We want to build a rail-guided transfer cart for workshops that move castings, dies and machine bases from one bay to the next, where no crane reaches across. Call it 100 a year. The buyers run these carts themselves, around the clock, and pay for every repair. So their own fitters have to grease the bearings without taking a wheel out, and swap worn parts on the cart without cutting or welding, with catalogue spares where that's possible.

Payload is 10 t, set down near the middle, usually on timbers, and we prove each cart at 12.5 t. Footprints go up to 2.3 x 1.75 m. It should do 25 m/min, creep at about 5 for lining up, and make up to 20 crossings an hour with no idle shift. The first site has 11.5 m of floor and wants at least 5 m of travel; later ones go up to 25 m. The floor is a level 200 mm slab that we may drill but not cut, and the space overhead belongs to the cranes. Keep the deck within 850 mm of the floor, the cart within 3.0 x 2.4 m over everything that sticks out, and under 3 t so a bay crane can lift it. There's a 380 V three-phase, 16 A IEC 60309 socket at one end of the track. Expect dust, and 40 °C in summer.

One person walks along and drives it. It needs a stop button near each end and has to warn people before it starts. If the power fails it must hold still. One failed switch or drive must not send a loaded cart into the end of the track at speed. A dead cart must be towable with nobody holding anything on it. We have a normal fabrication shop with machining, cutting, forming, welding and painting, plus the usual foundries, forges, moulders, heat treaters, platers and catalogue suppliers.

The designer's answer:

## What 10 t asks of four wheels

I allow 2.5 t for the cart. The proof load then gives (12.5 + 2.5) t x 9.81 / 4 = 37 kN a wheel, which also covers 10 t standing about 100 mm off the middle both ways. I add 6 kN from the flange, about a sixth of the wheel load.

To reach 0.42 m/s in 2 s, the loaded cart needs 12.5 t x 0.21 m/s² = 2.6 kN, plus about 1.1 kN of rolling resistance: 3.7 kN.

## Choices that shape the cart

| Question | Options | Decision |
|---|---|---|
| Power | Battery: about 8 kWh a day, some 450 kg of lead-acid at half discharge | No idle shift to charge it |
| | Conductors on the floor: live parts in dust; 2 kW at a safe 36 V is 56 A | The slab can't hide them |
| | Festoon overhead | In the cranes' way |
| | **Cable reel in the cart** | Runs all day from the socket |
| Wheel support | Overhung: 37 kN x 75 mm = 2.8 kN m in the shaft | Twice the bending |
| | **Bearing on each side**: 37 kN x 150 mm / 4 = 1.4 kN m | Chosen |
| Drive | One wheel: pulls 870 mm off centre, 3.2 kN m of skew | Wears flanges |
| | **Both rear wheels, one gearmotor** | Equal speed, one unit to maintain |
| Track | Flush rails | Need grooves |
| | **22 kg/m rail on 12 mm sole plates** | Anchored on top of the slab |

## A reel that fits under the deck

The drum has a 300 mm core, 500 mm flanges and 200 mm between them. Two layers of 17 and 16 turns hold 2π x (17 x 155.5 + 16 x 165.4) = 33 m. A 25 m run takes about 27 m, so some six turns stay on. One layer would need twice the width. With its axis 330 above the rail, the drum clears the deck by 60 and the rail level by 80. That sets the deck at 660.

The reel's motor always turns the winding way, through a magnetic coupler that slips at 1.8 N m. After the 10 to 1 gearbox that is 17 N m, or 103 N in the outer layer. The cable's aramid core is rated 1,000 N. Four acetal rollers guide it through the front plate. Slip rings and a hollow shaft bring the supply off the drum.

## Straight load paths

Each rail has a box girder over it. Its two 12 mm webs stand 75 mm either side of the rail's middle, directly over the wheel's bearings. Four cross beams join the girders and the 20 mm deck closes everything on top.

The hard case for the beams is 10 t on the middle of the inner two: 49 kN x 1.58 m / 4 = 19 kN m each. With the cable's slot cut out and 300 mm of deck helping, the section modulus is about 312 cm³, so 62 MPa, or 78 at proof load. S235 carries that.

The rear plate is also the deck's end beam, and the electrical hatch cuts a large hole in it. A 20 mm frame behind the opening takes the load past it, but not yet the proof load on short timbers at the very ends.

## Wheels that can be aligned and changed

The 360 mm tread bears on 39 mm of flat rail head: about 440 MPa of contact pressure, moderate for hardened 42CrMo4, and under the 3 x 197 HB = 590 or so that the softer 55Q rail bears in the long run. The shaft is 90 at the wheel and sees about 30 MPa across its keyway with the side load included. Each 22216 spherical roller bearing carries at most 26 kN across and 6 along, equal to 0.67 x 26 + 4.6 x 6 = 45 kN, against a 243 kN rating. That gives (243 / 45)^(10/3) = 276 million turns, and 25 m runs make about 4 million a year, so dirt, not fatigue, will end it. Hence lip seals, caps and grease ports.

Welded frames aren't accurate enough for wheel alignment. Each housing therefore hangs from a machined pad on two M20 bolts in 24 mm holes, with forked shims for height and jack screws for skew.

## Traction and torque

| Item | Needs | Has |
|---|---|---|
| Force at the rail | 3.7 kN; 4.5 at proof | 10.1 N m x 63.75 x 0.94 / 0.18 m = 3.4 kN rated, 5.0 peak |
| Grip, loaded | 3.7 kN | 62 kN x 0.15 = 9.3 kN |
| Grip, empty | 0.7 kN | 2.0 kN |
| Reducer | 16 N m x 63.75 = 1,020 N m when the brake closes | 1,550 N m |
| Couplings | 1,020 N m if one wheel takes all | 1,400 N m |

The shafts to the wheels are 60 x 8 tubes with keyed stubs welded in, because our mill can't key the 462 mm length. At 1,020 N m the 6 mm deep weld sees 41 MPa. The coupling keys are worked harder: 139 MPa on the hub's side at half the torque, and 278 if one wheel takes everything, where normalised C45 yields at about 305.

## Stopping with one thing broken

A ramp at each end of the track trips three switches, 880, 480 and 380 mm before the buffers: slow down, stop and final limit. The inverter halts the cart in 0.42 x 1.5 / 2 = 315 mm, so it stops in time even if the slow-down switch is dead.

The final limit bypasses the inverter and drops both main contactors. The spring brake gives 16 N m x 63.75 / 0.18 m = 5.7 kN. After 0.2 s of delay the loaded cart stops in about 280 mm.

For towing, a rod through the rear plate pulls the brake's release lever. A quarter turn latches it, and a switch keeps the drive off meanwhile. The lifting eyes point sideways and would pull the cart askew, so each end has a towing eye in its middle. It lies in the deck's plane and passes the pull straight into it. The loaded cart rolls at about 1.1 kN; even 10 kN puts only 10,000 / (2 x 17 x 12) = 25 MPa beside the eye's hole.

## Pieces, materials and processes

At 100 carts a year, plate work needs no tooling. Castings pay only where the shape repeats.

| Pieces | Material | Process and what it asks |
|---|---|---|
| Deck halves, webs, ribs, skirts, end plates, towing eyes | S235 | Laser, welded; snipes where long welds pass |
| Girder flanges | S235, 12 | Laser, ends bent |
| Lifting eyes, buffer backings | S355, 20 | Laser |
| Wheels | 42CrMo4 | Sand cast, turned, hardened, bore ground |
| Bearing housings | Ductile iron | Sand cast with 1.5° draft, then machined |
| Wheel and reel shafts | C45 | Turned, keyed, ground |
| Line shafts and stubs | S355 | Turned, welded |
| Reel drum and cheeks | S235 | Laser; core rolled, hubs turned |
| Guide rollers; pins | Acetal; 11SMnPb30 | Drilled and parted; turned |
| Cabinet | DC01, 2 | Laser, bent, welded |
| Buffers | Natural rubber | Moulded onto steel plates |
| Shims | Galvanised sheet | Laser |

Bought: rails, brake motor, reducer, reel drive, slip rings, couplings, bearings, seals, switchgear, radio remote, cable, trestles and spreader.

## Wiring

The supply runs from the post's inlet and isolator along the reeling cable, over the slip rings and into a sealed cabinet behind the rear hatch. Five steel conduits carry fixed cables through the frame. The stop buttons, final limits and radio stop share a two-channel safety relay. It drops the reel 2 s after the drive, so the cable stays taut.

## Assembly and service

The frame is welded upside down on its deck; pads are tapped, then everything is painted. Wheel units, gearmotor, line shafts and the complete reel go in from below.

With the cart lifted onto the four trestles that come with it, and the outer grease nipple unscrewed, a wheel unit comes off on four M20 bolts; a driven one also parts at its coupling. The trestles are 700 high, for 2 t each, and stand under the girders; the stiff frame can rest on just two of them, with 2.5 t / 2 = 1.25 t on each. That leaves 535 under the skirts, and a wheel needs 400. Outer bearings are greased behind the hub covers, inner ones from under the lifted cart, on the same trestles. The cable unplugs at the drum with the reel in place.

## Check against the brief

| Target | Verdict |
|---|---|
| 10 t, proof 12.5 t | Strength by hand sums; proof load to be tested; missed on short timbers at the very ends |
| 2.3 x 1.75 m footprint | Met: 2.6 x 2.0 m deck |
| 25 and 5 m/min | Met: 1,420 rpm / 63.75 x π x 0.36 m = 25.2 m/min at 50 Hz, a fifth of it at 10 Hz |
| 20 crossings an hour | Met: even 25 m takes only about a minute, and 1.1 kJ a stop averages 6 W in a 60 W resistor |
| 5 m travel in 11.5 m | Met: 5.6 m between the stop switches, in 10.07 m with the post |
| 25 m runs | Met for length; past about 17 m the cable sags to the floor, where a trough bolted to the slab, not in the model yet, must keep it clean and in line |
| Uncut slab, clear overhead | Met: only anchor holes, 125 mm deep |
| Deck within 850 mm | Met: 766 |
| 3.0 x 2.4 m | Met: 2.76 x 2.18 m over alarms, eyes and aerial |
| Under 3 t | About 2.5 t estimated; to be weighed |
| 380 V, 16 A socket | Met: about 6 A running, 9 at most; the inverter needs a type B earth leakage breaker at the outlet, which the buyer has yet to confirm |
| Dust, 40 °C | Sealed against dust, but missed for heat: 85 W warm the cabinet by about 20 K; 60 °C inside is to be tested; many inverters allow only 50, so a sealed heat exchanger must more than halve the rise; its size and place are to be worked out |
| Driver on foot, stop buttons, warning | Met with a radio remote; both alarms run from 1 s before the cart starts; one stop button and beacon are on the left near the front, the others on the right near the rear, since on the rear plate they would leave the right side without a beacon |
| Holds without power; tows unattended | Met: the spring brake holds the cart on its level floor with 5.7 kN, and latches open for towing by the eye at either end |
| Single failure at track end | Met by calculation for a switch or the inverter; missed for a broken reducer, which cuts off the brake too, so the buffers must stop a loaded cart from full speed with its load in place; their stroke is to be worked out and costs travel |
| Grease and repairs | Met on the cart: bearings, seals, brake motor, reel drive and cable are catalogue spares, wheels and guide rollers our own; worn rails must be cut off |

Open points and trade-offs:
- Timbers belong over the axles. Short ones at the very ends could bring the hatch opening near yield, so the proof load is missed there. The opening's frame must be thickened, at some weight, to carry it; the size is to be worked out.
- The buffers suit the 44 J of creep speed, not 1.1 kJ at full speed; ones with a longer stroke must replace them.
- The obstacle sensor watches one line only, so the driver must watch the way; the cart moves only while a key on the remote is held. A tall load can hide people from him, so a risk assessment must settle whether each end needs a safety edge across its width.
- Nothing detects a slack cable, and a wheel could cut it live. A slack-cable switch must stop the drive; this is missed, and the switch's place and the pull at which it trips are to be worked out.
- The reel doesn't wind while a cart is towed, even with the supply on, since the latched brake's switch stops the reel too. Before a tow toward the post, the cable therefore leaves the post. Pulling the site's lead out of the post's inlet makes it dead. Isolator and cleat then come off with two screws each and the earth wire with one, and they ride along with the cable, coiled up and tied to a front lifting eye.
- The rails stand 106 mm proud, so trucks can't cross. We still have to ask the buyer whether any must; if so, ramps are needed.
- Lifting needs a spreader: slings leaning inward more than about 20° touch the deck. One for 3 t, with its slings 2.08 m apart like the eyes, comes with the cart.

The model that follows doesn't have the trestles, the spreader, the heat exchanger, the buffers for full speed, the slack-cable switch or the thicker hatch frame. All of them must be there before it is released, and the cable trough before any run past about 17 m.

design.py (build123d, millimetres) builds the pieces and their assembly, and ends with product, the parts list, where each made piece names the folder of its shop programs. Its other words: bodies: what moves as one, the first standing still; joins: how the copies of a body hold; joints: a tree, each at 0 in the pose drawn; lifts_off: kept on by its weight, or free to be pulled out; stops: copies that meet at the end of a range; couples: gears, screws, belts and cables; followers: pushed along until they touch; cables: drawn only; order: each copy with the way it comes from, and how far; show: about six seconds of the product at work; stands: false if it is held, hung or bolted down; mounted: what a wall, door or bench holds; carries: the load of its use; yearly: how many are made in a year; spec: the ratings, loads, sizes and flows of such a product; drives: what moves each axis; tools: tool points with their payload; unit: two parts of one bought reducer or screw. Part 1 of 4:

FILE: design.py
"""Rail guided transfer cart, 10 t, fed by a cable reel under its deck."""

import math
from types import SimpleNamespace

from build123d import *


# Heights are counted from the top of the rails. The cable leaves at the front, -y.

# Track
RAIL_X = 870  # each rail from the centre line
RAIL_H, RAIL_FOOT, RAIL_HEAD, RAIL_WEB, RAIL_R = 94, 94, 51, 11, 6  # GB/T 11264 light rail, 22 kg/m
RAIL_HOLE, RAIL_HOLE_FROM, RAIL_HOLE_Z = 20, (60, 270), 42
SOLE_W, SOLE_L, SOLE_T = 460, 2400, 12
BAYS = 4  # sole plates in a row, from one pair of stops to the other
TRACK_START = -3730
TRACK_Y = TRACK_START + BAYS * SOLE_L / 2
RAIL_L = BAYS * SOLE_L - 130
RAIL_TOP = SOLE_T + RAIL_H
ANCHOR_GRID, ANCHOR_HOLE = (380, SOLE_L / 2), 18
STOP_W, STOP_H, STOP_T = 150, 220, 15  # takes 80 kN from a buffer; the loaded cart brings 17 kN at its creep speed
STOP_GAP = 1.5  # the plate rides on the rolled rail's head, and clears the rest of it by this much, which the weld fills
STOP_GUSSET_L, STOP_GUSSET_TIP = 110, 15
STOP_Y = RAIL_L / 2 - STOP_GUSSET_L - STOP_T - 5  # the struck face, from the track's middle
RAMP_X, RAMP_TOP, RAMP_FLAT, RAMP_SLOPE, RAMP_T = -692, 40, 920, 110, 20  # trips the slow-down switch 880 before the stop, the stop switch 480 and the final limit 380
RAMP_ARCH = (90, 65)  # over a floor anchor and its spanner
POST_Y, POST_W, POST_WALL, POST_H, POST_FOOT = -4050, 80, 5, 445, 240  # the cable's anchor
POST_GRID, POST_CAP, POST_EARTH = 170, 100, (0, -85)
CLEAT_H, CLEAT_GRID = 30, 40
ISOLATOR_Z, ISOLATOR, ISOLATOR_GRID = 200, (100, 130, 80), 150
MAINS_INLET = SimpleNamespace(d=49.5, bore=42.8, neck=13, depth=37, pcd=21.5, pin=5, earth=7, key=(5, 4))  # IEC 60309-2, 16 A, 3P+E, 6 h

# Body
WIDTH, LENGTH, TOP, BOTTOM = 2000, 2600, 660, 60
DECK_T = 20
DECK_ROOT, DECK_BEVEL = 3, 30  # the seam is a V of 60 degrees, filled from below, then sealed from above and ground flush
SKIN_T = 6
UNDER, INNER_X, INNER_Y = TOP - DECK_T, WIDTH / 2 - SKIN_T, LENGTH / 2 - SKIN_T
ARCH_H, ARCH_TOP, ARCH_FOOT = 80, 490, 660  # the end plates' raised edge
NOTCH_H, NOTCH_TOP, NOTCH_ANGLE = 165, 620, 56  # the skirts' raised edge
NOTCH_SLOPE = NOTCH_H / math.sin(math.radians(NOTCH_ANGLE))
WINDOW, WINDOW_Z = 110, 530
BUFFER, BUFFER_Z, BUFFER_GRID = (140, 75, 25), 101, 76
BUFFER_PLATE = (132, 67, 5)  # bonded in the rubber's back, for the screws to clamp
BACKING_H, BACKING_T = 110, 20  # passes a buffer's force to the girder's webs
EYE_Y, EYE_Z, EYE_OUT, EYE_R, EYE_HOLE, EYE_T = 600, 550, 40, 50, 46, 20
EYE_GAP = 1.5  # round each eye in the skirt
TOW_OUT, TOW_R, TOW_HOLE = 35, 30, 26  # the towing eyes reach out as far as the brake's handle
HUB_COVER_D, HUB_COVER_PCD, HUB_HOLE = 160, 136, 110
SENSOR_X, SENSOR_Z, SENSOR_D = -710, 232, 18
BUTTON_Z, BUTTON_Y, BUTTON_HOLE = 540, -1000, 22.3  # 22 mm panel hole to IEC 60947-5-1
OVERRIDE_Z = 480  # the key switch under each stop button

# Frame
PLATE_T, BEND_R, FIT_UP = 12, 16, 0.15  # FIT_UP: the room where a piece lies in its cut seat to be welded
WEB_OFFSET = 75  # each girder web stands over a bearing
GIRDER_IN, GIRDER_OUT = RAIL_X - WEB_OFFSET - PLATE_T / 2, RAIL_X + WEB_OFFSET + PLATE_T / 2
GIRDER_FLANGE_W = INNER_X - GIRDER_IN + PLATE_T
GIRDER_FLOOR = BOTTOM + NOTCH_H + PLATE_T
WHEEL_BAY, HAND_HOLE, CABLE_HOLE, SNIPE, WEB_FOOT = 410, 100, 50, 15, BOTTOM + 15  # the bay has room to draw the shims
BEAM_YS, BEAM_Z, BEAM_FLANGE_W = (-780, -400, 400, 780), 450, 100
BEAM_SLOT = (220, 80)  # the supply cable's way to the drum
BEARER_X, BEARER_END_Z = 60, 480
BASE, BASE_T = (250, 240), 20  # the reducer's seat
PAD, PAD_RECESS, EAR_W = (300, 40, 60), 30, 20  # a shim's legs pass on both sides of each ear
PAD_NOTCH = (PAD[0] + 1, 10)  # in the web: it places the pad for welding
# A wheel's side load, 6 kN at most, twists the inner pad. On each end of the pads a tie joins the two webs, and a gusset backs the inner web.
BRACE_T, BRACE_H, BRACE_ARCH, GUSSET_W, GUSSET_TIP, GUSSET_LAP = 20, 180, (14, 24), 30, 12, 20  # the tie's arch clears the wheel's flange
BRACE_Y, END_DIAPHRAGM_Y = (PAD[0] - BRACE_T) / 2, 220  # from the axle; the end diaphragm makes a box of the webs behind the buffer
CONDUIT_D, CONDUIT_WALL, CONDUIT_Z, CONDUIT_HOLE = 40, 2, 570, 44
CONDUIT_LONG, CONDUIT_MID, CONDUIT_SHORT, CONDUIT_END = 1800, 600, 300, 975
SIGNAL_X, SUPPLY_X, POWER_X = -600, -380, -250  # the conduits along the cart
REEL_CROSS_Y, REAR_CROSS_Y, REAR_CROSS_X = 334, 1050, 170  # the conduits across it

# Wheel units; sizes along the axle run outward from the rail's middle
WHEELBASE = 2000
TREAD_D, FLANGE_D, WHEEL_W, FLANGE_FACE, FLANGE_ROOT = 360, 400, 100, -31, 4  # each flange runs 5.5 clear of its rail
RIM_D, WHEEL_WEB, HUB_D, HUB_L = 300, 28, 150, 80
AXLE_Z = TREAD_D / 2
WHEEL_BORE, WHEEL_PRESS = 90, 0.08  # H7/s6
WHEEL_KEY = SimpleNamespace(w=25, h=14, l=70, shaft=9, hub=5.4)  # DIN 6885
COUPLING_KEY = SimpleNamespace(w=14, h=9, l=56, shaft=5.5, hub=3.8)  # DIN 6885
DRUM_KEY = SimpleNamespace(w=12, h=8, l=40, shaft=5, hub=3.3)  # DIN 6885
GEARBOX_KEY = SimpleNamespace(w=10, h=8, l=50, shaft=5, hub=3.3)  # DIN 6885
BEARING_BORE, BEARING_OD, BEARING_W, M6_FIT, H7_FIT = 80, 140, 33, 0.02, 0.03  # ISO 15 series 22216, on m6, in H7
BEARING_AT, FLOAT, RING_T, RING_BORE = 58, 1.5, 2.5, 128  # the outer bearing floats; a ring locates the inner one, with 0.5 of play so that its cap seats
RACEWAY_R, ROLLER_LEAN = 65, 8
LOCKNUT_OD, LOCKNUT_T, LOCKNUT_PITCH = 105, 15, 2  # ISO 2982 KM16, M80 x 2
RELIEF_W, RELIEF_D = 4.15, 76.6
SHOULDER_D, WHEEL_SEAL, CAP_SEAL = 100, (100, 120, 12), (60, 80, 8)  # DIN 3760
HOUSING_AT, HOUSING_W, HOUSING_R, HOUSING_LIP = 43, 59, 92, 2
FOOT_Z, FOOT_L, FOOT_W, FOOT_T, FOOT_GRID, FOOT_HOLE, FOOT_SPOT = 115, 276, 48, 28, 234, 24, 40
CAST_DRAFT, CAST_STOCK = 1.5, 3
CAP_D, CAP_T, CAP_SPIGOT, CAP_PCD, CAP_BOSS, CAP_ROOM = 180, 10, 8, 162, 134, (124, 9)
BLIND_CAP_H, OPEN_CAP_H, CAP_HOLE, CAP_THREAD = 15, 20, 11, 20
SEAL_LIP, RELIEF_VALVE_AT = 2.5, (52, -60)  # the open cap's shoulder outside its seal; radius and angle of its grease outlet
NIPPLE_Z, NIPPLE_SPOT, NIPPLE_THREAD = BEARING_AT - HOUSING_AT + BEARING_W / 2, 89, 11  # the port over the bearing's grease groove
# The wheels are aligned in the welded frame, to 0.5 mrad. Forked shims of 0.5 to 4, one at each bolt, set each housing's height. Two jack screws move it 2 either way along the rail,
# which turns a wheel by up to 26 mrad, and then back up its bolts in shear. The bolt holes leave 2 either way for the gauge.
SHIM_T, SHIM_SLOT, JACK_GAP, JACK_D, JACK_L, JACK_Z = 2, 22, 2, 10, 20, 17  # a ring spanner passes under the shim; the screws are nipped to 5 N m
SHIM_IN, SHIM_BACK = 17, 8  # its legs reach this far past the bolt, and its back lies outside the ear
PAD_SEAT = FOOT_L + 2 * JACK_GAP
FOOT_AT = HOUSING_AT + HOUSING_W - FOOT_W / 2
PAD_TOP = AXLE_Z + FOOT_Z + SHIM_T - PAD_RECESS + PAD[2]
SHAFT_OUT, SHAFT_IN = BEARING_AT + FLOAT + BEARING_W + 17, -BEARING_AT - BEARING_W - 17

# Travel drive
STUB_D, STUB_L, STUB_AT, SHAFT_GAP = 50, 62, -128, 6
COUPLING_D, COUPLING_T, COUPLING_PCD, COUPLING_HUB, COUPLING_SCREW_Z = 156, 14, 132, 72, 58
REDUCER_END, REDUCER_FOOT, REDUCER_GRID, REDUCER_FOOT_T = 206, 180, (184, 180), 25
REDUCER_HALF, REDUCER_NOSE, REDUCER_OFFSET = 65, 300, 60
STAGES = (5, 3, 4.25)  # helical, bevel, helical
BEVEL_Y = -105  # the reducer's cross shaft
INNER_COUPLING_X, OUTER_COUPLING_X = REDUCER_END + SHAFT_GAP / 2, RAIL_X + STUB_AT - STUB_L - SHAFT_GAP / 2
# A line shaft is too long for the mill to key, so it is a tube with a keyed stub welded into each end
LINE_SHAFT_D, LINE_SHAFT_WALL, LINE_COLLAR, LINE_SPIGOT, LINE_VENT = 60, 8, 30, (45, 30), 3
LINE_BEVEL = (6, 3.5)  # depth and width, on each side of the weld; the spigot backs its root
LINE_SHAFT_L = OUTER_COUPLING_X - INNER_COUPLING_X - SHAFT_GAP
LINE_TUBE_L = LINE_SHAFT_L - 2 * (STUB_L + LINE_COLLAR)
BASE_Z = AXLE_Z + REDUCER_FOOT
TRAVEL_MOTOR = SimpleNamespace(flange=200, flange_t=11, pcd=165, hole=12, spigot=130, neck=137, shaft=24, shaft_l=50, key=8, key_top=15, d=174,
                               front=-44, back=-213, length=325, box=98, box_top=134, box_z=-105, glands=(-20, 20), brake=True)  # IEC 60072 90L B5
REEL_MOTOR = SimpleNamespace(flange=160, flange_t=10, pcd=130, hole=10, spigot=110, neck=107, shaft=14, shaft_l=30, key=5, key_top=9, d=138,
                             front=-38, back=-158, length=213, box=94, box_top=112, box_z=-94, glands=(0,), brake=False)  # IEC 60072 71 B5
SPIGOT_H, GLAND_H = 3.5, 20
BRAKE_D, BRAKE_L, BRAKE_PLATE, RELEASE_Z = 128, 57, 9, 38
# A rod leads from the brake's release lever through the rear plate. Drawn out with about 150 N and given a quarter turn, it latches with the brake open.
RELEASE_L, RELEASE_EYE, RELEASE_PIVOT, YOKE = 150, (34, 24, 6), 8, (67, 4, 14)  # the yoke's inner radius, thickness and width
RELEASE_Y, RELEASE_H = WHEELBASE / 2 - REDUCER_NOSE + TRAVEL_MOTOR.back - RELEASE_Z, AXLE_Z + REDUCER_OFFSET
ROD_D, ROD_HOLE, ROD_THREAD, ROD_TAIL, ROD_OUT, ROD_GRIP, ROD_BEND = 10, 10.5, 45, 25, 60, 110, 20
ROD_PLAY, ROD_STROKE = 2, 26  # the nut is set to leave the lever free; latched, the lever stands at 9 degrees
LATCH_W, LATCH_T, LATCH_SLOT = 60, 4, (26, 6)
LATCH_PIN_D, LATCH_PIN_L, LATCH_PIN_WALL, LATCH_PIN_CHAMFER, LATCH_PIN_SLOT = 4, 20, 0.8, 0.75, 0.48  # ISO 8752
ROD_TRAVEL = ROD_STROKE + LATCH_T + 1
ROD_NUT_AT = RELEASE_Y - RELEASE_EYE[2] / 2 - ROD_PLAY - LENGTH / 2  # along the rod, sizes run from the rear plate's face
ROD_START = ROD_NUT_AT - ROD_TAIL
# Its cross pins, and the way each lies: the rest, the latch, which passes the rear plate's upright slot, and the end of the pull
ROD_PINS = [(LATCH_PIN_D / 2, 0), (LATCH_PIN_D / 2 - ROD_STROKE, 90), (-LATCH_PIN_D / 2 - SKIN_T - ROD_TRAVEL, 0)]

# Cable reel; sizes along its shaft are x
CABLE_D, LAYERS = 11, (17, 16)  # 33 m lie on the drum, and 17 turns fit at the cable's largest size
REEL_Z, CORE_D, CORE_T, DRUM_D, DRUM_W, DRUM_T = 330, 300, 3, 500, 200, 5
CORE_SEAM, DRUM_HOLES = 0.4, (190, 70)  # the seam's gap is an angle; the hand holes' circle and size
# The cable's inner end passes through the left flange. Outside it a cleat grips it, and it plugs into the tail that stays in the drum and leads to the slip rings.
OUTLET, OUTLET_R, OUTLET_ANGLE, TRIM_T, TRIM_LAP = (70, 20), 164, 130, 1.5, 3  # the slot, and the rubber on its edge
DRUM_CLEAT_R, INLET_R, INLET_HOLE, INLET_GRID = 195, 115, 22, 48
PLUG = SimpleNamespace(height=22, thread=24, pitch=1.5, start=26, mouth=38, bore=18, pcd=10, pin=2.5, key=2, end=106, spigot=20)  # from the inlet's hole
DRUM_HUB_D, DRUM_HUB_STEP, DRUM_HUB_L, DRUM_HUB_AT, DRUM_SCREW_AT = 80, 70, 50, 85, 37
REEL_BORE, REEL_SEAT, SLIP_FIT = 40, 35, 0.05
DRIVE_STUB, HOLLOW_STUB = (245, 345), (221, 300)  # each stub shaft's shoulder and end
REEL_DUCT, DUCT_THREAD, GEARBOX_KEY_X = 18.5, 12, 300
CHEEK_X, CHEEK_T, CHEEK_TOP, CHEEK_W, CHEEK_FOOT = 155, 15, UNDER - REEL_Z, 500, 110  # the cheeks stop on the deck, in line with their bolt holes
CHEEK_BOLT_YS, CHEEK_BOLT_ZS, HANGER_HOLE = (-210, 210), (190, 260), 14.5
CHEEK_BOLTS = [(y, z) for y in CHEEK_BOLT_YS for z in CHEEK_BOLT_ZS]
TIE_AT, TIE_D = (240, 130), 25
CRADLE_GAP, CRADLE_SHIM = 3, (36, 140)  # on each side of the cradle; shims of 1 to 5 fill it once the bolts are started
CHEEK_OUT = CHEEK_X + CHEEK_T
HANGER_X, HANGER_Z = CHEEK_OUT + CRADLE_GAP, 480  # welded on their outer faces, clear of the cheeks
UCF_GRID, SPACER_GRID, SPACER_L, SPACER_D, SPACER_BORE = 102, 170, 75, 22, 10.5
UNIT_X, UNIT_FLANGE, UNIT_T = CHEEK_OUT + SPACER_L, 200, 12  # gearbox and slip ring box
REEL_RATIO, GEARBOX_MID, COUPLER_L, COUPLER_END = 10, 55, 125, 240
RING_PITCH, RING_FIRST, SLIP_BOX_R, SLIP_BOX_L = 13, 20, 70, 95
GUIDE_W, GUIDE_WALL, GUIDE_L, GUIDE_FLANGE, GUIDE_GRID = 120, 5, 190, (220, 160), (180, 100)
GUIDE_SEAT_T, GUIDE_SEAT_WINDOW = 12, 130
ROLLER_D, ROLLER_L, ROLLER_OFF, ROLLER_DEPTHS, PIN_D = 40, 108, 28, (100, 150), 12  # 16 between each pair
PIN_GROOVE, PIN_GROOVE_AT, PIN_L, PIN_HOLE, ROLLER_BORE = (11.5, 1.1), GUIDE_W / 2 + 0.8, GUIDE_W + 10, 12.2, 12.3  # grooves to DIN 471

# Electrics
# The cabinet is sealed against dust. Its 0.76 m2 of steel shed the 85 W of inverter, transformer and coils at 20 K over the shop's air.
CABINET_X, CABINET_Z, CABINET, CABINET_T, SHEET_R = -430, 390, (540, 420, 140), 2, 2.5
HATCH, HATCH_T, HATCH_OPENING, HATCH_GRID = (590, 470), 3, (530, 410), (564, 444)  # the screws lie outside the cabinet's walls
# The rear plate is the deck's end beam. A frame behind it, welded all round and to the deck, carries that load past the opening.
HATCH_FRAME_W, HATCH_FRAME_T, HATCH_FRAME_FOOT, OPENING_R = 610, 20, BOTTOM + ARCH_H + 6, 40
GASKET_T, GASKET_SET = 6, 4  # free, and as the spacers set it
STUD_L, HANDLE_Y, HANDLE_GRID, HANDLE_H, HANDLE_D, HANDLE_THREAD = 45, 120, 120, 45, 12, 12
GLAND_Y, GLAND_HOLE = CONDUIT_Z - CABINET_Z, 20.2  # M20 glands
GLAND_XS = {"front": 170, "supply": -28, "reel": -72, "motor": -156, "brake": -198, "rear": -240}
ROWS, DIN_L, DIN_H, DIN_GRID = (100, -5, -130), 524, 7.5, 480  # IEC 60715 top-hat rails
EARTH_AT, WIRE_DEPTH, LANES, RISERS = (60, 170), 45, (57, -66, -193), (-165, 118)  # the cores run in a lane under each row, and up two risers
AERIAL_X, AERIAL_Z, AERIAL_HOLE, GROMMET_X, GROMMET_HOLE = -755, 590, 12.3, 236, 8  # on the rear plate, outside the steel
TRANSFORMER_X, TRANSFORMER_GRID, INVERTER_X, INVERTER_HOLES, LUG_T = 190, (76, 102), -222, ((-24, 51), (24, 51)), 2.5
BRACKET_X, BRACKET_L, BRACKET_ZS = -750, 165, (70, 500)
JUNCTION_Y, JUNCTION_Z, JUNCTION, JUNCTION_GRID = -1212, 420, (130, 100, 60), (112, 120)
SWITCH_Y, SWITCH_Z, SWITCH_GRID, LEVER_Z, LEVER_L, LEVER_ROLLER = -1180, 135, (30, 60), 80, 50, 18  # EN 50041
STOP_SWITCH_Y, SWITCH_HANGER_W = BEAM_YS[0], 80  # meets the ramp 400 after the slow-down switch
FINAL_SWITCH_Y, SWITCH_ARM = STOP_SWITCH_Y + 100, (35, 120)  # and the final limit 100 after that, on an arm of the same hanger
# The front alarm stands out of the left skirt and the rear one out of the right, as far as the lifting eyes do, so each side has a beacon.
ALARM_Y, ALARM_Z, ALARM_H, ALARM_PCD, ALARM_GLAND, ALARM_HOLE = -1150, 590, EYE_OUT + EYE_R, 104, 15, 22
HOLSTER_X, HOLSTER_Z, HOLSTER = 380, 400, (62, 40, 90)

PAYLOAD, SPEED, CREEP = 10000, 420, 84  # kg; mm a second at 50 Hz and at 10
TRAVEL = [TRACK_Y - STOP_Y + LENGTH / 2 + BUFFER[2], TRACK_Y + STOP_Y - LENGTH / 2 - BUFFER[2]]
RAMP_Y = TRAVEL[0] + SWITCH_Y - 60  # the near ramp's outer end

X, Y, Z = Vector(1, 0, 0), Vector(0, 1, 0), Vector(0, 0, 1)
UP, DOWN = (Align.CENTER, Align.CENTER, Align.MIN), (Align.CENTER, Align.CENTER, Align.MAX)
FROM_FOOT = (Align.CENTER, Align.MIN)


def outline(points, plane=Plane.XY, rounds=()):
    """A closed outline; rounds lists (corner, radius)."""
    with BuildSketch(plane) as sketch:
        with BuildLine():
            Polyline(*points, close=True)
        make_face()
        for corner, radius in rounds:
            fillet(sketch.vertices().sort_by_distance((*points[corner], 0))[0], radius)
    return sketch.sketch


def section(points, rounds=()):
    """Half the section of a round piece, as (radius, height)."""
    return outline(points, Plane.XZ, rounds)


def mirrored(half):
    return half + [(-x, y) for x, y in reversed(half)]


def grid(across, along):
    return [(i * across / 2, j * along / 2) for i in (-1, 1) for j in (-1, 1)]


def ring(diameter, count, start=45):
    angles = [math.radians(start + 360 * k / count) for k in range(count)]
    return [(diameter / 2 * math.cos(a), diameter / 2 * math.sin(a)) for a in angles]


def key_seat(key, diameter, z):
    """The plane of a keyway's floor in a shaft along z; the keyway faces +y."""
    return Plane((0, diameter / 2 - key.shaft, z), Z, Y)


def keyway(key, bore):
    with BuildSketch() as sketch:
        Rectangle(key.w, bore / 2 + key.hub, align=FROM_FOOT)
    return sketch.sketch


def keyed_shaft(points, keys):
    """Turned to an outline along z, with a closed keyway for each (key, diameter, place)."""
    with BuildPart() as shaft:
        revolve(section([(0, points[0][1]), *points, (0, points[-1][1])]), Axis.Z)
        for key, d, z in keys:
            with BuildSketch(key_seat(key, d, z)):
                SlotOverall(key.l, key.w)
            extrude(amount=key.h, mode=Mode.SUBTRACT)
    return shaft.part


def tube(d, wall, length):
    with BuildPart() as part:
        Cylinder(d / 2, length)
        Cylinder(d / 2 - wall, length, mode=Mode.SUBTRACT)
    return part.part


def square_tube(side, wall):
    """A hollow section to EN 10219."""
    with BuildSketch() as sketch:
        RectangleRounded(side, side, 2 * wall)
        RectangleRounded(side - 2 * wall, side - 2 * wall, wall, mode=Mode.SUBTRACT)
    return sketch.sketch


def hexagon(flats, z=0):
    with BuildSketch(Plane.XY.offset(z)) as sketch:
        RegularPolygon(flats / 2, 6, major_radius=False)
    return sketch.sketch


# Track


def rail_points(grow=0):
    foot, head, web = RAIL_FOOT / 2 + grow, RAIL_HEAD / 2 + grow, RAIL_WEB / 2 + grow
    return mirrored([(foot, 0), (foot, 7 + grow), (web, 17 + grow), (web, RAIL_H - 27 - grow), (head, RAIL_H - 22 - grow), (head, RAIL_H)])


def make_rail():
    with BuildPart() as rail:
        extrude(outline(rail_points(), Plane.XZ, [(k, RAIL_R) for k in (2, 3, 5, 6, 8, 9)]), RAIL_L / 2, both=True)
        with BuildSketch(Plane.YZ):
            with Locations([(side * (RAIL_L / 2 - y), RAIL_HOLE_Z) for side in (-1, 1) for y in RAIL_HOLE_FROM]):
                Circle(RAIL_HOLE / 2)
        extrude(amount=RAIL_WEB, both=True, mode=Mode.SUBTRACT)
    return rail.part


def make_sole_plate():
    with BuildPart() as plate:
        with BuildSketch():
            Rectangle(SOLE_L, SOLE_W)
            with Locations(grid(*ANCHOR_GRID[::-1])):
                Circle(ANCHOR_HOLE / 2, mode=Mode.SUBTRACT)
        extrude(amount=SOLE_T)
    return plate.part


def make_stop_plate():
    with BuildPart() as plate:
        with BuildSketch():
            Rectangle(STOP_W, RAIL_H + STOP_H, align=FROM_FOOT)
            add(outline(rail_points(STOP_GAP), rounds=[(k, RAIL_R - STOP_GAP) for k in (2, 3, 8, 9)] + [(k, RAIL_R) for k in (5, 6)]), mode=Mode.SUBTRACT)
        extrude(amount=STOP_T)
    return plate.part


def make_stop_gusset():
    with BuildPart() as gusset:
        extrude(outline([(0, 0), (STOP_GUSSET_L, 0), (STOP_GUSSET_TIP, STOP_H), (0, STOP_H)]), STOP_T, Z)
    return gusset.part


def make_ramp():
    top = RAIL_H + RAMP_TOP
    with BuildPart() as ramp:
        with BuildSketch():
            add(outline([(0, 0), (RAMP_FLAT + RAMP_SLOPE, 0), (RAMP_FLAT + RAMP_SLOPE, top - 30), (RAMP_FLAT, top), (0, top)], rounds=[(3, 50)]))
            with Locations((TRACK_START + (SOLE_L - ANCHOR_GRID[1]) / 2 - RAMP_Y, 0)):
                RectangleRounded(RAMP_ARCH[0], 2 * RAMP_ARCH[1], 20, mode=Mode.SUBTRACT)
        extrude(amount=RAMP_T)
    return ramp.part


def make_post_foot():
    with BuildPart() as foot:
        with BuildSketch():
            RectangleRounded(POST_FOOT, POST_FOOT, 15)
            with Locations(grid(POST_GRID, POST_GRID)):
                Circle(ANCHOR_HOLE / 2, mode=Mode.SUBTRACT)
            Circle(10, mode=Mode.SUBTRACT)  # vent
            with Locations(POST_EARTH):
                Circle(8 / 2, mode=Mode.SUBTRACT)
        extrude(amount=SOLE_T)
    return foot.part


def make_post():
    with BuildPart() as post:
        extrude(square_tube(POST_W, POST_WALL), POST_H)
        with BuildSketch(Plane.XZ):
            with Locations((0, ISOLATOR_Z - ISOLATOR_GRID / 2), (0, ISOLATOR_Z + ISOLATOR_GRID / 2)):
                Circle(5 / 2)
        extrude(amount=POST_W, mode=Mode.SUBTRACT)
    return post.part


def make_post_cap():
    with BuildPart() as cap:
        with BuildSketch():
            RectangleRounded(POST_CAP, POST_CAP, 8)
            with GridLocations(CLEAT_GRID, 0, 2, 1):
                Circle(6 / 2, mode=Mode.SUBTRACT)
        extrude(amount=PLATE_T)
    return cap.part


def make_cable_cleat():
    with BuildPart() as cleat:
        Box(CLEAT_GRID + 20, 40, CLEAT_H, align=UP)
        fillet(cleat.edges().filter_by(Axis.Z), 6)
        with GridLocations(CLEAT_GRID, 0, 2, 1):
            Cylinder(3.3, CLEAT_H, align=UP, mode=Mode.SUBTRACT)
        with Locations((0, 0, CLEAT_H / 2)):
            Cylinder(CABLE_D / 2, 40, rotation=(90, 0, 0), mode=Mode.SUBTRACT)
    return cleat.part


def make_isolator():
    w, h, d = ISOLATOR
    with BuildPart() as isolator:
        Box(w, h, d, align=UP)
        fillet(isolator.edges().filter_by(Axis.Z), 8)
        Box(24, ISOLATOR_GRID + 16, 4, align=UP)
        with GridLocations(0, ISOLATOR_GRID, 1, 2):
            Cylinder(2.75, 4, align=UP, mode=Mode.SUBTRACT)
        with Locations((0, 0, d)):
            Cylinder(28, 6, align=UP)
            Box(12, 54, 26, align=UP)  # handle
        with Locations(Plane((25, h / 2, d / 2), X, Y)):
            Cylinder(12, GLAND_H, align=UP)
            Cylinder(CABLE_D / 2 + 0.3, 2 * GLAND_H, mode=Mode.SUBTRACT)
        inlet, face = MAINS_INLET, Plane((-w / 2, -20, d / 2), Y, -X)
        earth, *phases = ring(inlet.pcd, 4, 180)
        with Locations(face):
            Cylinder(inlet.d / 2, inlet.neck + inlet.depth, align=UP)
            with Locations((-inlet.d / 2, 0, 0)):
                Box(2 * inlet.key[1], inlet.key[0], inlet.neck + inlet.depth, align=UP)  # key, beside the earth pin
        with Locations(face.offset(inlet.neck)):
            Cylinder(inlet.bore / 2, inlet.depth, align=UP, mode=Mode.SUBTRACT)
            with Locations(earth):
                Cylinder(inlet.earth / 2, inlet.depth, align=UP)
            with Locations(phases):
                Cylinder(inlet.pin / 2, inlet.depth - 1, align=UP)
    return isolator.part


# Body and frame


def notch_points(lift, run):
    """The right half of the skirt's notch, lifted square to its edge, from a point run down the slope."""
    a = math.radians(NOTCH_ANGLE)
    top = BOTTOM + NOTCH_H
    return [(NOTCH_TOP + run * math.cos(a) + lift * math.sin(a), top - run * math.sin(a) + lift * math.cos(a)), (NOTCH_TOP + lift * math.tan(a / 2), top + lift)]


def notch(lift):
    return outline(mirrored(notch_points(lift, 2 * NOTCH_SLOPE)), rounds=[(1, BEND_R + lift), (2, BEND_R + lift)])


def make_deck_half():
    """The seam is at +y."""
    half, depth = INNER_X / 2, DECK_T - DECK_ROOT
    points = [(-half, 0), (half - depth * math.tan(math.radians(DECK_BEVEL)), 0), (half, depth), (half, DECK_T), (-half, DECK_T)]
    with BuildPart() as deck:
        extrude(outline(points, Plane.YZ), INNER_Y, both=True)
    return deck.part


HUB_SCREWS = ring(HUB_COVER_PCD, 3, 90)
BUFFER_SCREWS = [(side * RAIL_X + x, BUFFER_Z) for side in (-1, 1) for x in (-BUFFER_GRID / 2, BUFFER_GRID / 2)]
HATCH_HOLES = grid(*HATCH_GRID) + grid(HATCH_GRID[0] / 3, HATCH_GRID[1]) + [(-HATCH_GRID[0] / 2, 0), (HATCH_GRID[0] / 2, 0)]
HATCH_STUDS = [(side * HATCH_GRID[0] / 2, HATCH_GRID[1] / 2) for side in (-1, 1)]
HATCH_SCREWS = [hole for hole in HATCH_HOLES if hole not in HATCH_STUDS]
HANDLE_SCREWS = [(-HANDLE_GRID / 2, 0), (HANDLE_GRID / 2, 0)]
ALARM_SCREWS = [(-ALARM_PCD / 2, 0), (ALARM_PCD / 2, 0)]


def alarm_holes():
    with BuildSketch() as sketch:
        Circle(ALARM_HOLE / 2)
        with Locations(ALARM_SCREWS):
            Circle(5 / 2)
    return sketch.sketch


def conduit_hole():
    """The frame is built upside down: the tube lies on the deck's side of its wide hole, and is welded there."""
    with BuildSketch() as sketch:
        with Locations((0, (CONDUIT_D - CONDUIT_HOLE) / 2 + FIT_UP)):
            Circle(CONDUIT_HOLE / 2)
    return sketch.sketch


def make_skirt():
    """Both are alike: the left one has its stop button and alarm near the front, the right one near the rear."""
    with BuildPart() as plate:
        with BuildSketch():
            with Locations((0, BOTTOM)):
                Rectangle(2 * INNER_Y, TOP - BOTTOM, align=FROM_FOOT)
            add(notch(0), mode=Mode.SUBTRACT)
            with Locations((-EYE_Y, EYE_Z), (EYE_Y, EYE_Z)):
                Rectangle(EYE_T + 2 * EYE_GAP, 2 * EYE_R + 2 * EYE_GAP, mode=Mode.SUBTRACT)
            with Locations((-WHEELBASE / 2, AXLE_Z), (WHEELBASE / 2, AXLE_Z)):
                Circle(HUB_HOLE / 2, mode=Mode.SUBTRACT)
                with Locations(HUB_SCREWS):
                    Circle(6 / 2, mode=Mode.SUBTRACT)
            with Locations((-BUTTON_Y, BUTTON_Z), (-BUTTON_Y, OVERRIDE_Z)):
                Circle(BUTTON_HOLE / 2, mode=Mode.SUBTRACT)
            with Locations((-ALARM_Y, ALARM_Z)):
                add(alarm_holes(), mode=Mode.SUBTRACT)
        extrude(amount=SKIN_T)
    return plate.part


def end_plate_outline():
    with BuildSketch() as sketch:
        add(outline(mirrored([(ARCH_TOP, BOTTOM + ARCH_H), (ARCH_FOOT, BOTTOM), (WIDTH / 2, BOTTOM), (WIDTH / 2, TOP)])))
        with Locations(BUFFER_SCREWS):
            Circle(11 / 2, mode=Mode.SUBTRACT)
        with Locations((SENSOR_X, SENSOR_Z)):
            Circle(SENSOR_D / 2 + 0.25, mode=Mode.SUBTRACT)
    return sketch.sketch


def make_front_plate():
    with BuildPart() as plate:
        with BuildSketch():
            add(end_plate_outline())
            with Locations((0, WINDOW_Z)):
                RectangleRounded(WINDOW, WINDOW, 3, mode=Mode.SUBTRACT)
        extrude(amount=SKIN_T)
    return plate.part


def keyhole():
    """For the release rod and its latch pin."""
    with BuildSketch() as sketch:
        Circle(ROD_HOLE / 2)
        SlotOverall(*LATCH_SLOT, rotation=90)
    return sketch.sketch


def make_rear_plate():
    with BuildPart() as plate:
        with BuildSketch():
            add(end_plate_outline())
            with Locations((-CABINET_X, CABINET_Z)):
                RectangleRounded(*HATCH_OPENING, OPENING_R, mode=Mode.SUBTRACT)
                with Locations(HATCH_HOLES):
                    Circle(6 / 2, mode=Mode.SUBTRACT)
            with Locations((-AERIAL_X, AERIAL_Z)):
                Circle(AERIAL_HOLE / 2, mode=Mode.SUBTRACT)
            with Locations((-RELEASE_L, RELEASE_H)):
                add(keyhole(), mode=Mode.SUBTRACT)
        extrude(amount=SKIN_T)
    return plate.part


def make_girder_web():
    with BuildPart() as web:
        with BuildSketch():
            with Locations((0, WEB_FOOT)):
                Rectangle(2 * INNER_Y, UNDER - WEB_FOOT, align=FROM_FOOT)
            add(notch(PLATE_T), mode=Mode.SUBTRACT)
            with Locations((-WHEELBASE / 2, PAD_TOP), (WHEELBASE / 2, PAD_TOP)):
                Rectangle(*PAD_NOTCH, align=(Align.CENTER, Align.MAX), mode=Mode.SUBTRACT)
                with Locations((0, -PAD_NOTCH[1])):
                    RectangleRounded(WHEEL_BAY, PAD_TOP, 20, align=(Align.CENTER, Align.MAX), mode=Mode.SUBTRACT)
                with GridLocations(FOOT_GRID, 0, 2, 1):
                    Circle(SNIPE, mode=Mode.SUBTRACT)  # over the pad's tapped holes
            with Locations([(side * BUTTON_Y, (BUTTON_Z + OVERRIDE_Z) / 2) for side in (-1, 1)]):
                SlotCenterToCenter(BUTTON_Z - OVERRIDE_Z, HAND_HOLE, rotation=90, mode=Mode.SUBTRACT)
            with Locations((-ALARM_Y, ALARM_Z), (ALARM_Y, ALARM_Z)):
                Circle(CABLE_HOLE / 2, mode=Mode.SUBTRACT)
        extrude(amount=PLATE_T)
    return web.part


def make_girder_flange():
    points = mirrored(notch_points(0, NOTCH_SLOPE)) + mirrored(notch_points(PLATE_T, NOTCH_SLOPE))[::-1]
    with BuildPart() as flange:
        extrude(outline(points, Plane.XZ, [(1, BEND_R), (2, BEND_R), (5, BEND_R + PLATE_T), (6, BEND_R + PLATE_T)]), GIRDER_FLANGE_W / 2, both=True)
    return flange.part


def rib(width, snipe, sides, foot=GIRDER_FLOOR):
    with BuildPart() as plate:
        with BuildSketch() as sketch:
            Rectangle(width, UNDER - foot, align=FROM_FOOT)
            chamfer(sketch.vertices().sort_by(Axis.X)[: 2 * sides], snipe)  # clears the long welds, and vents the cell
        extrude(amount=PLATE_T)
    return plate.part


def make_diaphragm():
    return rib(2 * WEB_OFFSET - PLATE_T, SNIPE, sides=2)


def make_end_diaphragm():
    return rib(2 * WEB_OFFSET - PLATE_T, SNIPE, sides=2, foot=WEB_FOOT)


def make_pad_tie():
    """Stands on both pads of a wheel, between the webs."""
    web, pad, (run, rise) = WEB_OFFSET - PLATE_T / 2, FOOT_AT - PAD[1] / 2, BRACE_ARCH
    with BuildPart() as tie:
        extrude(outline(mirrored([(pad - run, rise), (pad, 0), (web, 0), (web, BRACE_H)]), rounds=[(0, 12), (7, 12)]), BRACE_T, Z)
    return tie.part


def make_pad_gusset():
    """Its origin is where the inner web's face meets the top of the pad, whose side it laps."""
    pad = FOOT_AT + PAD[1] / 2 - WEB_OFFSET - PLATE_T / 2 + FIT_UP
    points = [(0, 0), (pad, 0), (pad, -GUSSET_LAP), (GUSSET_W, -GUSSET_LAP), (GUSSET_W, BRACE_H / 2), (GUSSET_TIP, BRACE_H), (0, BRACE_H)]
    with BuildPart() as gusset:
        extrude(outline(points), BRACE_T, Z)
    return gusset.part


def make_outrigger():
    return rib(INNER_X - GIRDER_OUT, PLATE_T, sides=1)


def make_lifting_eye():
    root, hole = INNER_X - GIRDER_OUT, WIDTH / 2 + EYE_OUT - GIRDER_OUT
    with BuildPart() as eye:
        with BuildSketch():
            with Locations((0, UNDER - EYE_Z)):
                Rectangle(root, 240, align=(Align.MIN, Align.MAX))
            Rectangle(hole, 2 * EYE_R, align=(Align.MIN, Align.CENTER))
            with Locations((hole, 0)):
                Circle(EYE_R)
                Circle(EYE_HOLE / 2, mode=Mode.SUBTRACT)
        extrude(amount=EYE_T)
    return eye.part


def make_towing_eye():
    """Lies level, in line with the deck behind the end plate."""
    with BuildPart() as eye:
        with BuildSketch():
            Rectangle(TOW_OUT, 2 * TOW_R, align=(Align.MIN, Align.CENTER))
            with Locations((TOW_OUT, 0)):
                Circle(TOW_R)
                Circle(TOW_HOLE / 2, mode=Mode.SUBTRACT)
        extrude(amount=PLATE_T)
    return eye.part


def make_beam_web():
    with BuildPart() as web:
        with BuildSketch() as sketch:
            with Locations((0, BEAM_Z)):
                Rectangle(2 * GIRDER_IN, UNDER - BEAM_Z, align=FROM_FOOT)
            chamfer(sketch.vertices().group_by(Axis.Y)[-1], SNIPE)
            with Locations((0, WINDOW_Z)):
                SlotOverall(*BEAM_SLOT, mode=Mode.SUBTRACT)
            with Locations([(x, CONDUIT_Z) for x in (SIGNAL_X, SUPPLY_X, POWER_X)]):
                add(conduit_hole(), mode=Mode.SUBTRACT)
        extrude(amount=PLATE_T)
    return web.part


def make_beam_flange():
    with BuildPart() as flange:
        Box(2 * GIRDER_IN, BEAM_FLANGE_W, PLATE_T)
    return flange.part


def make_bearer():
    start, seat, half = BEAM_YS[-1] + PLATE_T / 2, BASE_Z + BASE_T, BASE[1] / 2 - PLATE_T
    points = [(start, UNDER), (start, BEAM_Z), (start + BEAM_FLANGE_W / 2 + PLATE_T, BEAM_Z),
              (WHEELBASE / 2 - half, seat), (WHEELBASE / 2 + half, seat), (INNER_Y, BEARER_END_Z), (INNER_Y, UNDER)]
    with BuildPart() as bearer:
        with BuildSketch():
            add(outline(points))
            with Locations((REAR_CROSS_Y, CONDUIT_Z)):
                add(conduit_hole(), mode=Mode.SUBTRACT)
        extrude(amount=PLATE_T, dir=Z)
    return bearer.part


def make_reducer_base():
    with BuildPart() as base:
        with BuildSketch():
            RectangleRounded(*BASE, 10)
            with Locations(grid(*REDUCER_GRID)):
                Circle(16 / 2, mode=Mode.SUBTRACT)
        extrude(amount=BASE_T)
    return base.part


def make_reel_hanger():
    with BuildPart() as hanger:
        with BuildSketch():
            with Locations((0, HANGER_Z)):
                Rectangle(2 * BEAM_YS[2] - PLATE_T, UNDER - HANGER_Z, align=FROM_FOOT)
            with Locations([(y, REEL_Z + z) for y, z in CHEEK_BOLTS]):
                Circle(HANGER_HOLE / 2, mode=Mode.SUBTRACT)
            with Locations((REEL_CROSS_Y, CONDUIT_Z)):
                add(conduit_hole(), mode=Mode.SUBTRACT)
        extrude(amount=PLATE_T)
    return hanger.part


def make_housing_pad():
    """Lies as it is milled: the recess, with an ear for a jack screw at each end, is on top."""
    with BuildPart() as pad:
        Box(*PAD, align=DOWN)
        with BuildSketch():
            Rectangle(*PAD[:2])
            Rectangle(PAD[0], EAR_W, mode=Mode.SUBTRACT)
            Rectangle(PAD_SEAT, PAD[1])
        extrude(amount=-PAD_RECESS, mode=Mode.SUBTRACT)
        with GridLocations(FOOT_GRID, 0, 2, 1):
            Cylinder(20 / 2, PAD[2], align=DOWN, mode=Mode.SUBTRACT)
        with Locations((0, 0, SHIM_T + JACK_Z - PAD_RECESS)):
            Cylinder(JACK_D / 2, PAD[0], rotation=(0, 90, 0), mode=Mode.SUBTRACT)
    return pad.part


def open_slot(width, length):
    """Its round end lies about the origin, and it runs out toward +y."""
    with BuildSketch() as sketch:
        Circle(width / 2)
        Rectangle(width, length, align=FROM_FOOT)
    return sketch.sketch


SHIM_OUT = (PAD[0] - FOOT_GRID) / 2 + 1  # from the bolt to the slot's end
SHIM_DRAW = SHIM_IN + (FOOT_L - FOOT_GRID) / 2 + 1


def make_housing_shim():
    """A fork round its bolt, which is the origin, and the pad's ear. With the bolts slack it is drawn along the rail, off the foot, and drops past the jack screw."""
    with BuildPart() as shim:
        with BuildSketch():
            with Locations((-SHIM_IN, 0)):
                RectangleRounded(SHIM_IN + SHIM_OUT + SHIM_BACK, FOOT_W, 3, align=(Align.MIN, Align.CENTER))
                RectangleRounded(2 * (SHIM_IN + SHIM_OUT), SHIM_SLOT, 1, mode=Mode.SUBTRACT)
        extrude(amount=SHIM_T)
    return shim.part


def make_cradle_shim():
    """Its origin is the lower of its two bolts."""
    width, height = CRADLE_SHIM
    with BuildPart() as shim:
        with BuildSketch():
            with Locations((0, HANGER_Z - REEL_Z - CHEEK_BOLT_ZS[0] - 10)):
                RectangleRounded(width, height, 3, align=FROM_FOOT)
            add(open_slot(HANGER_HOLE, height), mode=Mode.SUBTRACT)
        extrude(amount=CRADLE_GAP)
    return shim.part


def make_long_conduit():
    return tube(CONDUIT_D, CONDUIT_WALL, CONDUIT_LONG)


def make_conduit():
    return tube(CONDUIT_D, CONDUIT_WALL, CONDUIT_MID)


def make_short_conduit():
    return tube(CONDUIT_D, CONDUIT_WALL, CONDUIT_SHORT)


def make_conduit_bush():
    r, inside = CONDUIT_D / 2, CONDUIT_D / 2 - CONDUIT_WALL
    with BuildPart() as bush:
        revolve(section([(inside - 2, -12), (inside - 0.5, -12), (inside + 0.3, -9), (inside + 0.3, 0), (r, 0), (r, 4), (inside - 2, 4)], [(6, 3)]), Axis.Z)
    return bush.part


def make_hub_cover():
    with BuildPart() as cover:
        with BuildSketch():
            Circle(HUB_COVER_D / 2)
            with Locations(HUB_SCREWS):
                Circle(6.6 / 2, mode=Mode.SUBTRACT)
        extrude(amount=SKIN_T)
    return cover.part


def make_buffer():
    w, h, t = BUFFER
    with BuildPart() as buffer:
        with BuildSketch():
            RectangleRounded(w, h, 6)
        extrude(amount=t, taper=2)
        fillet(buffer.edges().group_by(Axis.Z)[-1], 3)
        extrude(buffer_plate_outline(), BUFFER_PLATE[2], mode=Mode.SUBTRACT)
        with GridLocations(BUFFER_GRID, 0, 2, 1):
            Cylinder(22 / 2, t, align=UP, mode=Mode.SUBTRACT)
    return buffer.part


def buffer_plate_outline():
    with BuildSketch() as sketch:
        RectangleRounded(*BUFFER_PLATE[:2], 4)
    return sketch.sketch


def make_buffer_plate():
    with BuildPart() as plate:
        extrude(buffer_plate_outline(), BUFFER_PLATE[2])
        with GridLocations(BUFFER_GRID, 0, 2, 1):
            Cylinder(11 / 2, BUFFER_PLATE[2], align=UP, mode=Mode.SUBTRACT)
    return plate.part


def make_buffer_backing():
    with BuildPart() as backing:
        with BuildSketch():
            with Locations((0, BOTTOM + 2 - BUFFER_Z)):
                Rectangle(2 * WEB_OFFSET - PLATE_T, BACKING_H, align=FROM_FOOT)
            with GridLocations(BUFFER_GRID, 0, 2, 1):
                Circle(10 / 2, mode=Mode.SUBTRACT)
        extrude(amount=BACKING_T)
    return backing.part


# Wheel units


def wheel_dish(side):
    """The cast hollow between hub and rim, on one side of the web."""
    lean, web, out = 4, side * WHEEL_WEB / 2, side * WHEEL_W
    return section([(HUB_D / 2 + lean, web), (RIM_D / 2 - lean, web), (RIM_D / 2 + lean, out), (HUB_D / 2 - lean, out)], [(0, 12), (1, 12)])


def wheel_rim_points():
    """Tread and flange, from the outer face to the inner one."""
    r, f, w = TREAD_D / 2, FLANGE_D / 2, WHEEL_W / 2
    return [(r - 3, w), (r, w - 3), (r, FLANGE_FACE), (f - 3, FLANGE_FACE - 2), (f, FLANGE_FACE - 5), (f, 3 - w), (f - 3, -w)]


def make_wheel():
    w, bore, hub, step = WHEEL_W / 2, WHEEL_BORE / 2, HUB_L / 2, (HUB_D + RIM_D) / 4
    points = [*wheel_rim_points(), (step, -w), (step, -hub), (bore + 1, -hub), (bore, 1 - hub), (bore, hub - 1), (bore + 1, hub), (step, hub), (step, w)]
    with BuildPart() as wheel:
        revolve(section(points, [(2, FLANGE_ROOT)]), Axis.Z)
        for side in (-1, 1):
            revolve(wheel_dish(side), Axis.Z, mode=Mode.SUBTRACT)
        extrude(keyway(WHEEL_KEY, WHEEL_BORE), hub, both=True, mode=Mode.SUBTRACT)
    return wheel.part


def stub_points(end, way):
    """A coupling's seat from its shoulder to the shaft's end."""
    r = (STUB_D + M6_FIT) / 2
    return [(r, end - way * STUB_L), (r, end - way), (r - 1, end)]


def wheel_shaft_points(driven):
    """The outline from the outer end to the inner one, and the places of the two thread reliefs."""
    thread, journal, seat, shoulder = BEARING_BORE / 2, (BEARING_BORE + M6_FIT) / 2, (WHEEL_BORE + WHEEL_PRESS) / 2, SHOULDER_D / 2
    outer, inner, hub = BEARING_AT + FLOAT + BEARING_W - 1, 1 - BEARING_AT - BEARING_W, HUB_L / 2
    points = [(thread - 2, SHAFT_OUT), (thread, SHAFT_OUT - 2), (thread, outer), (journal, outer),
              (journal, hub - 1), (seat - 1, hub - 1), (seat, hub - 3), (seat, -hub), (shoulder, -hub),
              (shoulder, 3 - BEARING_AT), (shoulder - 1.5, -BEARING_AT), (journal, -BEARING_AT), (journal, inner), (thread, inner), (thread, SHAFT_IN + 2), (thread - 2, SHAFT_IN)]
    if driven:
        land = CAP_SEAL[0] / 2
        points += [(land, SHAFT_IN), (land, STUB_AT + 3), (land - 1.5, STUB_AT), *stub_points(STUB_AT - STUB_L, -1)]
    return points, (outer, inner)


SHAFT_KEYS = [(WHEEL_KEY, WHEEL_BORE, -1), (COUPLING_KEY, STUB_D, STUB_AT - STUB_L / 2)]  # key, diameter, place


def wheel_shaft(driven):
    points, reliefs = wheel_shaft_points(driven)
    with BuildPart() as shaft:
        add(keyed_shaft(points, SHAFT_KEYS[: 1 + driven]))
        for z in reliefs:
            with BuildSketch(Plane.XZ):
                with Locations((RELIEF_D / 2, z)):
                    Rectangle(5, RELIEF_W, align=(Align.MIN, Align.CENTER))
            revolve(axis=Axis.Z, mode=Mode.SUBTRACT)
    return shaft.part


def make_idle_shaft():
    return wheel_shaft(driven=False)


def make_driven_shaft():
    return wheel_shaft(driven=True)


SPACER_RING_L, SPACER_RING_BORE = BEARING_AT + FLOAT - HUB_L / 2, BEARING_BORE + 0.1

def make_wheel_spacer():
    r, bore = SHOULDER_D / 2, SPACER_RING_BORE / 2
    with BuildPart() as spacer:
        revolve(section([(bore + 0.5, 0), (r, 0), (r, SPACER_RING_L - 3), (r - 1.5, SPACER_RING_L), (bore + 0.5, SPACER_RING_L), (bore, SPACER_RING_L - 0.5), (bore, 0.5)]), Axis.Z)
    return spacer.part


def make_locating_ring():
    with BuildPart() as locating:
        with BuildSketch():
            Circle(BEARING_OD / 2 - 0.25)
            Circle(RING_BORE / 2, mode=Mode.SUBTRACT)
        extrude(amount=RING_T)
    return locating.part


def housing_casting(stock):
    """The housing as cast, parted at the cap's face, with stock on its two turned faces."""
    grow, boss, back = stock * math.tan(math.radians(CAST_DRAFT)), BEARING_OD / 2 + 4, HOUSING_W - FOOT_W
    r, end, ear, seat = HOUSING_R + grow, FOOT_L / 2 + CAST_STOCK + grow, FOOT_Z - FOOT_T - CAST_STOCK - grow, FOOT_Z + CAST_STOCK + grow
    with BuildPart() as casting:
        with BuildSketch(Plane.XY.offset(HOUSING_W + stock)) as sketch:
            Circle(r)
            Rectangle(2 * r, seat, align=FROM_FOOT)
            with Locations((0, ear)):
                Rectangle(2 * end, seat - ear, align=FROM_FOOT)
            fillet([v for v in sketch.vertices() if abs(abs(v.X) - r) < 0.01 and abs(v.Y - ear) < 0.01], 4 - grow)
        extrude(amount=-FOOT_W - stock, taper=CAST_DRAFT)
        revolve(section([(0, -stock), (boss - stock / 2, -stock), (boss + back / 2, back), (boss + back, back), (boss + back, back + 1), (0, back + 1)], [(2, 4)]), Axis.Z)
    return casting.part


def housing_bore_points():
    """Bearing seat, seal seat and lip, from the cap's face to the wheel's."""
    seat, seal, lip, floor = (BEARING_OD + H7_FIT) / 2, WHEEL_SEAL[1] / 2, SHOULDER_D / 2 + 3, BEARING_AT - HOUSING_AT
    return [(seat + 1, HOUSING_W), (seat, HOUSING_W - 1), (seat, floor), (seal + 0.5, floor), (seal, floor - 1), (seal, HOUSING_LIP), (lip, HOUSING_LIP), (lip, 0)]


def make_bearing_housing():
    with BuildPart() as housing:
        add(housing_casting(0))
        with Locations((0, FOOT_Z, 0)):
            Box(FOOT_L, 2 * FOOT_Z, 2 * HOUSING_W, align=(Align.CENTER, Align.MAX, Align.CENTER), mode=Mode.INTERSECT)
        revolve(section([(0, HOUSING_W), *housing_bore_points(), (0, 0)]), Axis.Z, mode=Mode.SUBTRACT)
        with Locations([(x, y, HOUSING_W) for x, y in ring(CAP_PCD, 4)]):
            Cylinder(10 / 2, CAP_THREAD, align=DOWN, mode=Mode.SUBTRACT)
            Cylinder(8.5 / 2, CAP_THREAD + 5, align=DOWN, mode=Mode.SUBTRACT)
        with Locations([Plane((x, FOOT_Z - FOOT_T, FOOT_AT - HOUSING_AT), X, Y) for x in (-FOOT_GRID / 2, FOOT_GRID / 2)]):
            Cylinder(FOOT_HOLE / 2, FOOT_T, align=UP, mode=Mode.SUBTRACT)
            Cylinder(FOOT_SPOT / 2, 10, align=DOWN, mode=Mode.SUBTRACT)
        with Locations(Plane((0, -NIPPLE_SPOT, NIPPLE_Z), X, Y)):
            Cylinder(16 / 2, 10, align=DOWN, mode=Mode.SUBTRACT)
            Cylinder(8 / 2, NIPPLE_THREAD, align=UP, mode=Mode.SUBTRACT)
            Cylinder(7 / 2, 25, align=UP, mode=Mode.SUBTRACT)
    return housing.part


def cap_points(height):
    """A cap's outside, from its spigot to its boss."""
    spigot, r, boss = BEARING_OD / 2 - 0.04, CAP_D / 2, CAP_BOSS / 2
    return [(spigot - 1, -CAP_SPIGOT), (spigot, 1 - CAP_SPIGOT), (spigot, 0), (r, 0), (r, CAP_T - 1), (r - 1, CAP_T), (boss, CAP_T), (boss, height - 2), (boss - 2, height)]


def cap_seal_points():
    """The seal goes in from the bearing's side, so the grease presses it onto its shoulder."""
    seat, lip, floor, mouth = CAP_SEAL[1] / 2, CAP_SEAL[0] / 2 + 3, OPEN_CAP_H - SEAL_LIP, CAP_ROOM[1]
    return [(lip, OPEN_CAP_H), (lip, floor), (seat, floor), (seat, mouth + 1), (seat + 0.5, mouth)]


def cap(height, middle):
    room, depth = CAP_ROOM[0] / 2, CAP_ROOM[1]
    with BuildPart() as lid:
        revolve(section([*cap_points(height), *middle, (room, depth), (room, -CAP_SPIGOT)]), Axis.Z)
        with Locations(ring(CAP_PCD, 4)):
            Cylinder(CAP_HOLE / 2, CAP_T, align=UP, mode=Mode.SUBTRACT)
    return lid.part


def make_blind_cap():
    """Its middle is tapped M8 x 1 for a grease nipple; those of the outer bearings lie behind the hub covers."""
    return cap(BLIND_CAP_H, [(8 / 2, BLIND_CAP_H), (8 / 2, CAP_ROOM[1])])


RELIEF_PORT = ring(2 * RELIEF_VALVE_AT[0], 1, RELIEF_VALVE_AT[1])


def make_open_cap():
    """Tapped M8 x 1 for a relief valve: grease from the housing's nipple passes the rollers and leaves here."""
    with BuildPart() as lid:
        add(cap(OPEN_CAP_H, cap_seal_points()))
        with Locations(RELIEF_PORT):
            Cylinder(8 / 2, OPEN_CAP_H, align=UP, mode=Mode.SUBTRACT)
    return lid.part


def make_bearing_outer_ring():
    r = BEARING_OD / 2
    with BuildPart() as outer:
        revolve(section([(60, 0), (r - 1, 0), (r, 1), (r, BEARING_W - 1), (r - 1, BEARING_W), (60, BEARING_W)]), Axis.Z)
        with Locations((0, 0, BEARING_W / 2)):
            Sphere(RACEWAY_R, mode=Mode.SUBTRACT)
    return outer.part


def make_bearing_inner_ring():
    bore = BEARING_BORE / 2
    with BuildPart() as inner:
        revolve(section([(bore + 1, 0), (47.5, 0), (47.5, 2), (51, 2), (51, BEARING_W - 2), (47.5, BEARING_W - 2),
                         (47.5, BEARING_W), (bore + 1, BEARING_W), (bore, BEARING_W - 1), (bore, 1)]), Axis.Z)
        with Locations([Pos(0, 0, BEARING_W / 2) * Rot(0, 0, 20 * k + 5 * row) * Rot(0, ROLLER_LEAN * row, 0) * Pos(RACEWAY_R - 7.8, 0, 0) for row in (-1, 1) for k in range(18)]):
            Cylinder(7.45, 12.5)  # two rows of rollers
    return inner.part


def make_locknut():
    r = LOCKNUT_OD / 2
    with BuildPart() as nut:
        revolve(section([(BEARING_BORE / 2, 0), (r - 5, 0), (r, 3), (r, LOCKNUT_T), (BEARING_BORE / 2, LOCKNUT_T)]), Axis.Z)
        with PolarLocations(r, 4):
            Box(7, 8, LOCKNUT_T, align=UP, mode=Mode.SUBTRACT)
    return nut.part


def shaft_seal(d, outside, w):
    r, h = d / 2, (outside - d) / 2
    case = [(0.93, 0), (1, 0.1), (1, 0.9), (0.93, 1), (0.76, 1), (0.72, 0.95), (0.72, 0.28)]
    lip = [(0.3, 0.28), (0.25, 0.42), (0.3, 0.56), (0.4, 0.66), (0.36, 0.88), (0.23, 0.95), (0, 0.72), (0.2, 0.28), (0.22, 0)]
    with BuildPart() as seal:
        revolve(section([(r + a * h, b * w) for a, b in case] + [(r + a * w, b * w) for a, b in lip]), Axis.Z)
    return seal.part


def make_wheel_seal():
    return shaft_seal(*WHEEL_SEAL)


def make_cap_seal():
    return shaft_seal(*CAP_SEAL)


def make_grease_nipple():
    with BuildPart() as nipple:
        revolve(section([(0, -5.5), (3.4, -5.5), (4, -4.9), (4, 0), (3, 0), (3, 3), (2.5, 4.4), (2.5, 5.8), (3.25, 6.8), (3.25, 7.9), (1.6, 10.5), (0, 10.5)]), Axis.Z)
        extrude(hexagon(9), 3)
    return nipple.part


def make_drain_plug():
    """Lets the old grease out of a housing that is fed through its cap."""
    return make_set_screw(8, 8)


def make_relief_valve():
    with BuildPart() as valve:
        revolve(section([(1.5, -6), (3.4, -6), (4, -5.4), (4, 0), (4, 9), (3, 10), (1.5, 10)]), Axis.Z)
        extrude(hexagon(10), 6)
        Cylinder(1.5, 6, align=UP, mode=Mode.SUBTRACT)
    return valve.part


def make_key(key):
    with BuildPart() as part:
        with BuildSketch():
            SlotOverall(key.l, key.w)
        extrude(amount=key.h)
        chamfer(part.edges().group_by(Axis.Z)[0] + part.edges().group_by(Axis.Z)[-1], 0.5)
    return part.part


# Travel drive


def line_shaft_points():
    """The tube's upper end, from its bore round to its outside; the middle is at 0."""
    r, end, seat, (depth, width) = LINE_SHAFT_D / 2, LINE_TUBE_L / 2, LINE_SPIGOT[0] / 2, LINE_BEVEL
    floor = end - LINE_SPIGOT[1] - 2
    return [(r - LINE_SHAFT_WALL, floor), (seat, floor), (seat, end - 0.5), (seat + 0.5, end), (r - depth, end), (r, end - width)]


def make_line_shaft():
    half = line_shaft_points()
    with BuildPart() as shaft:
        revolve(section([*half, *[(r, -z) for r, z in reversed(half)]]), Axis.Z)
        with Locations(Plane((0, 0, 0), X, Y)):
            Cylinder(LINE_VENT / 2, LINE_SHAFT_D, align=UP, mode=Mode.SUBTRACT)
    return shaft.part
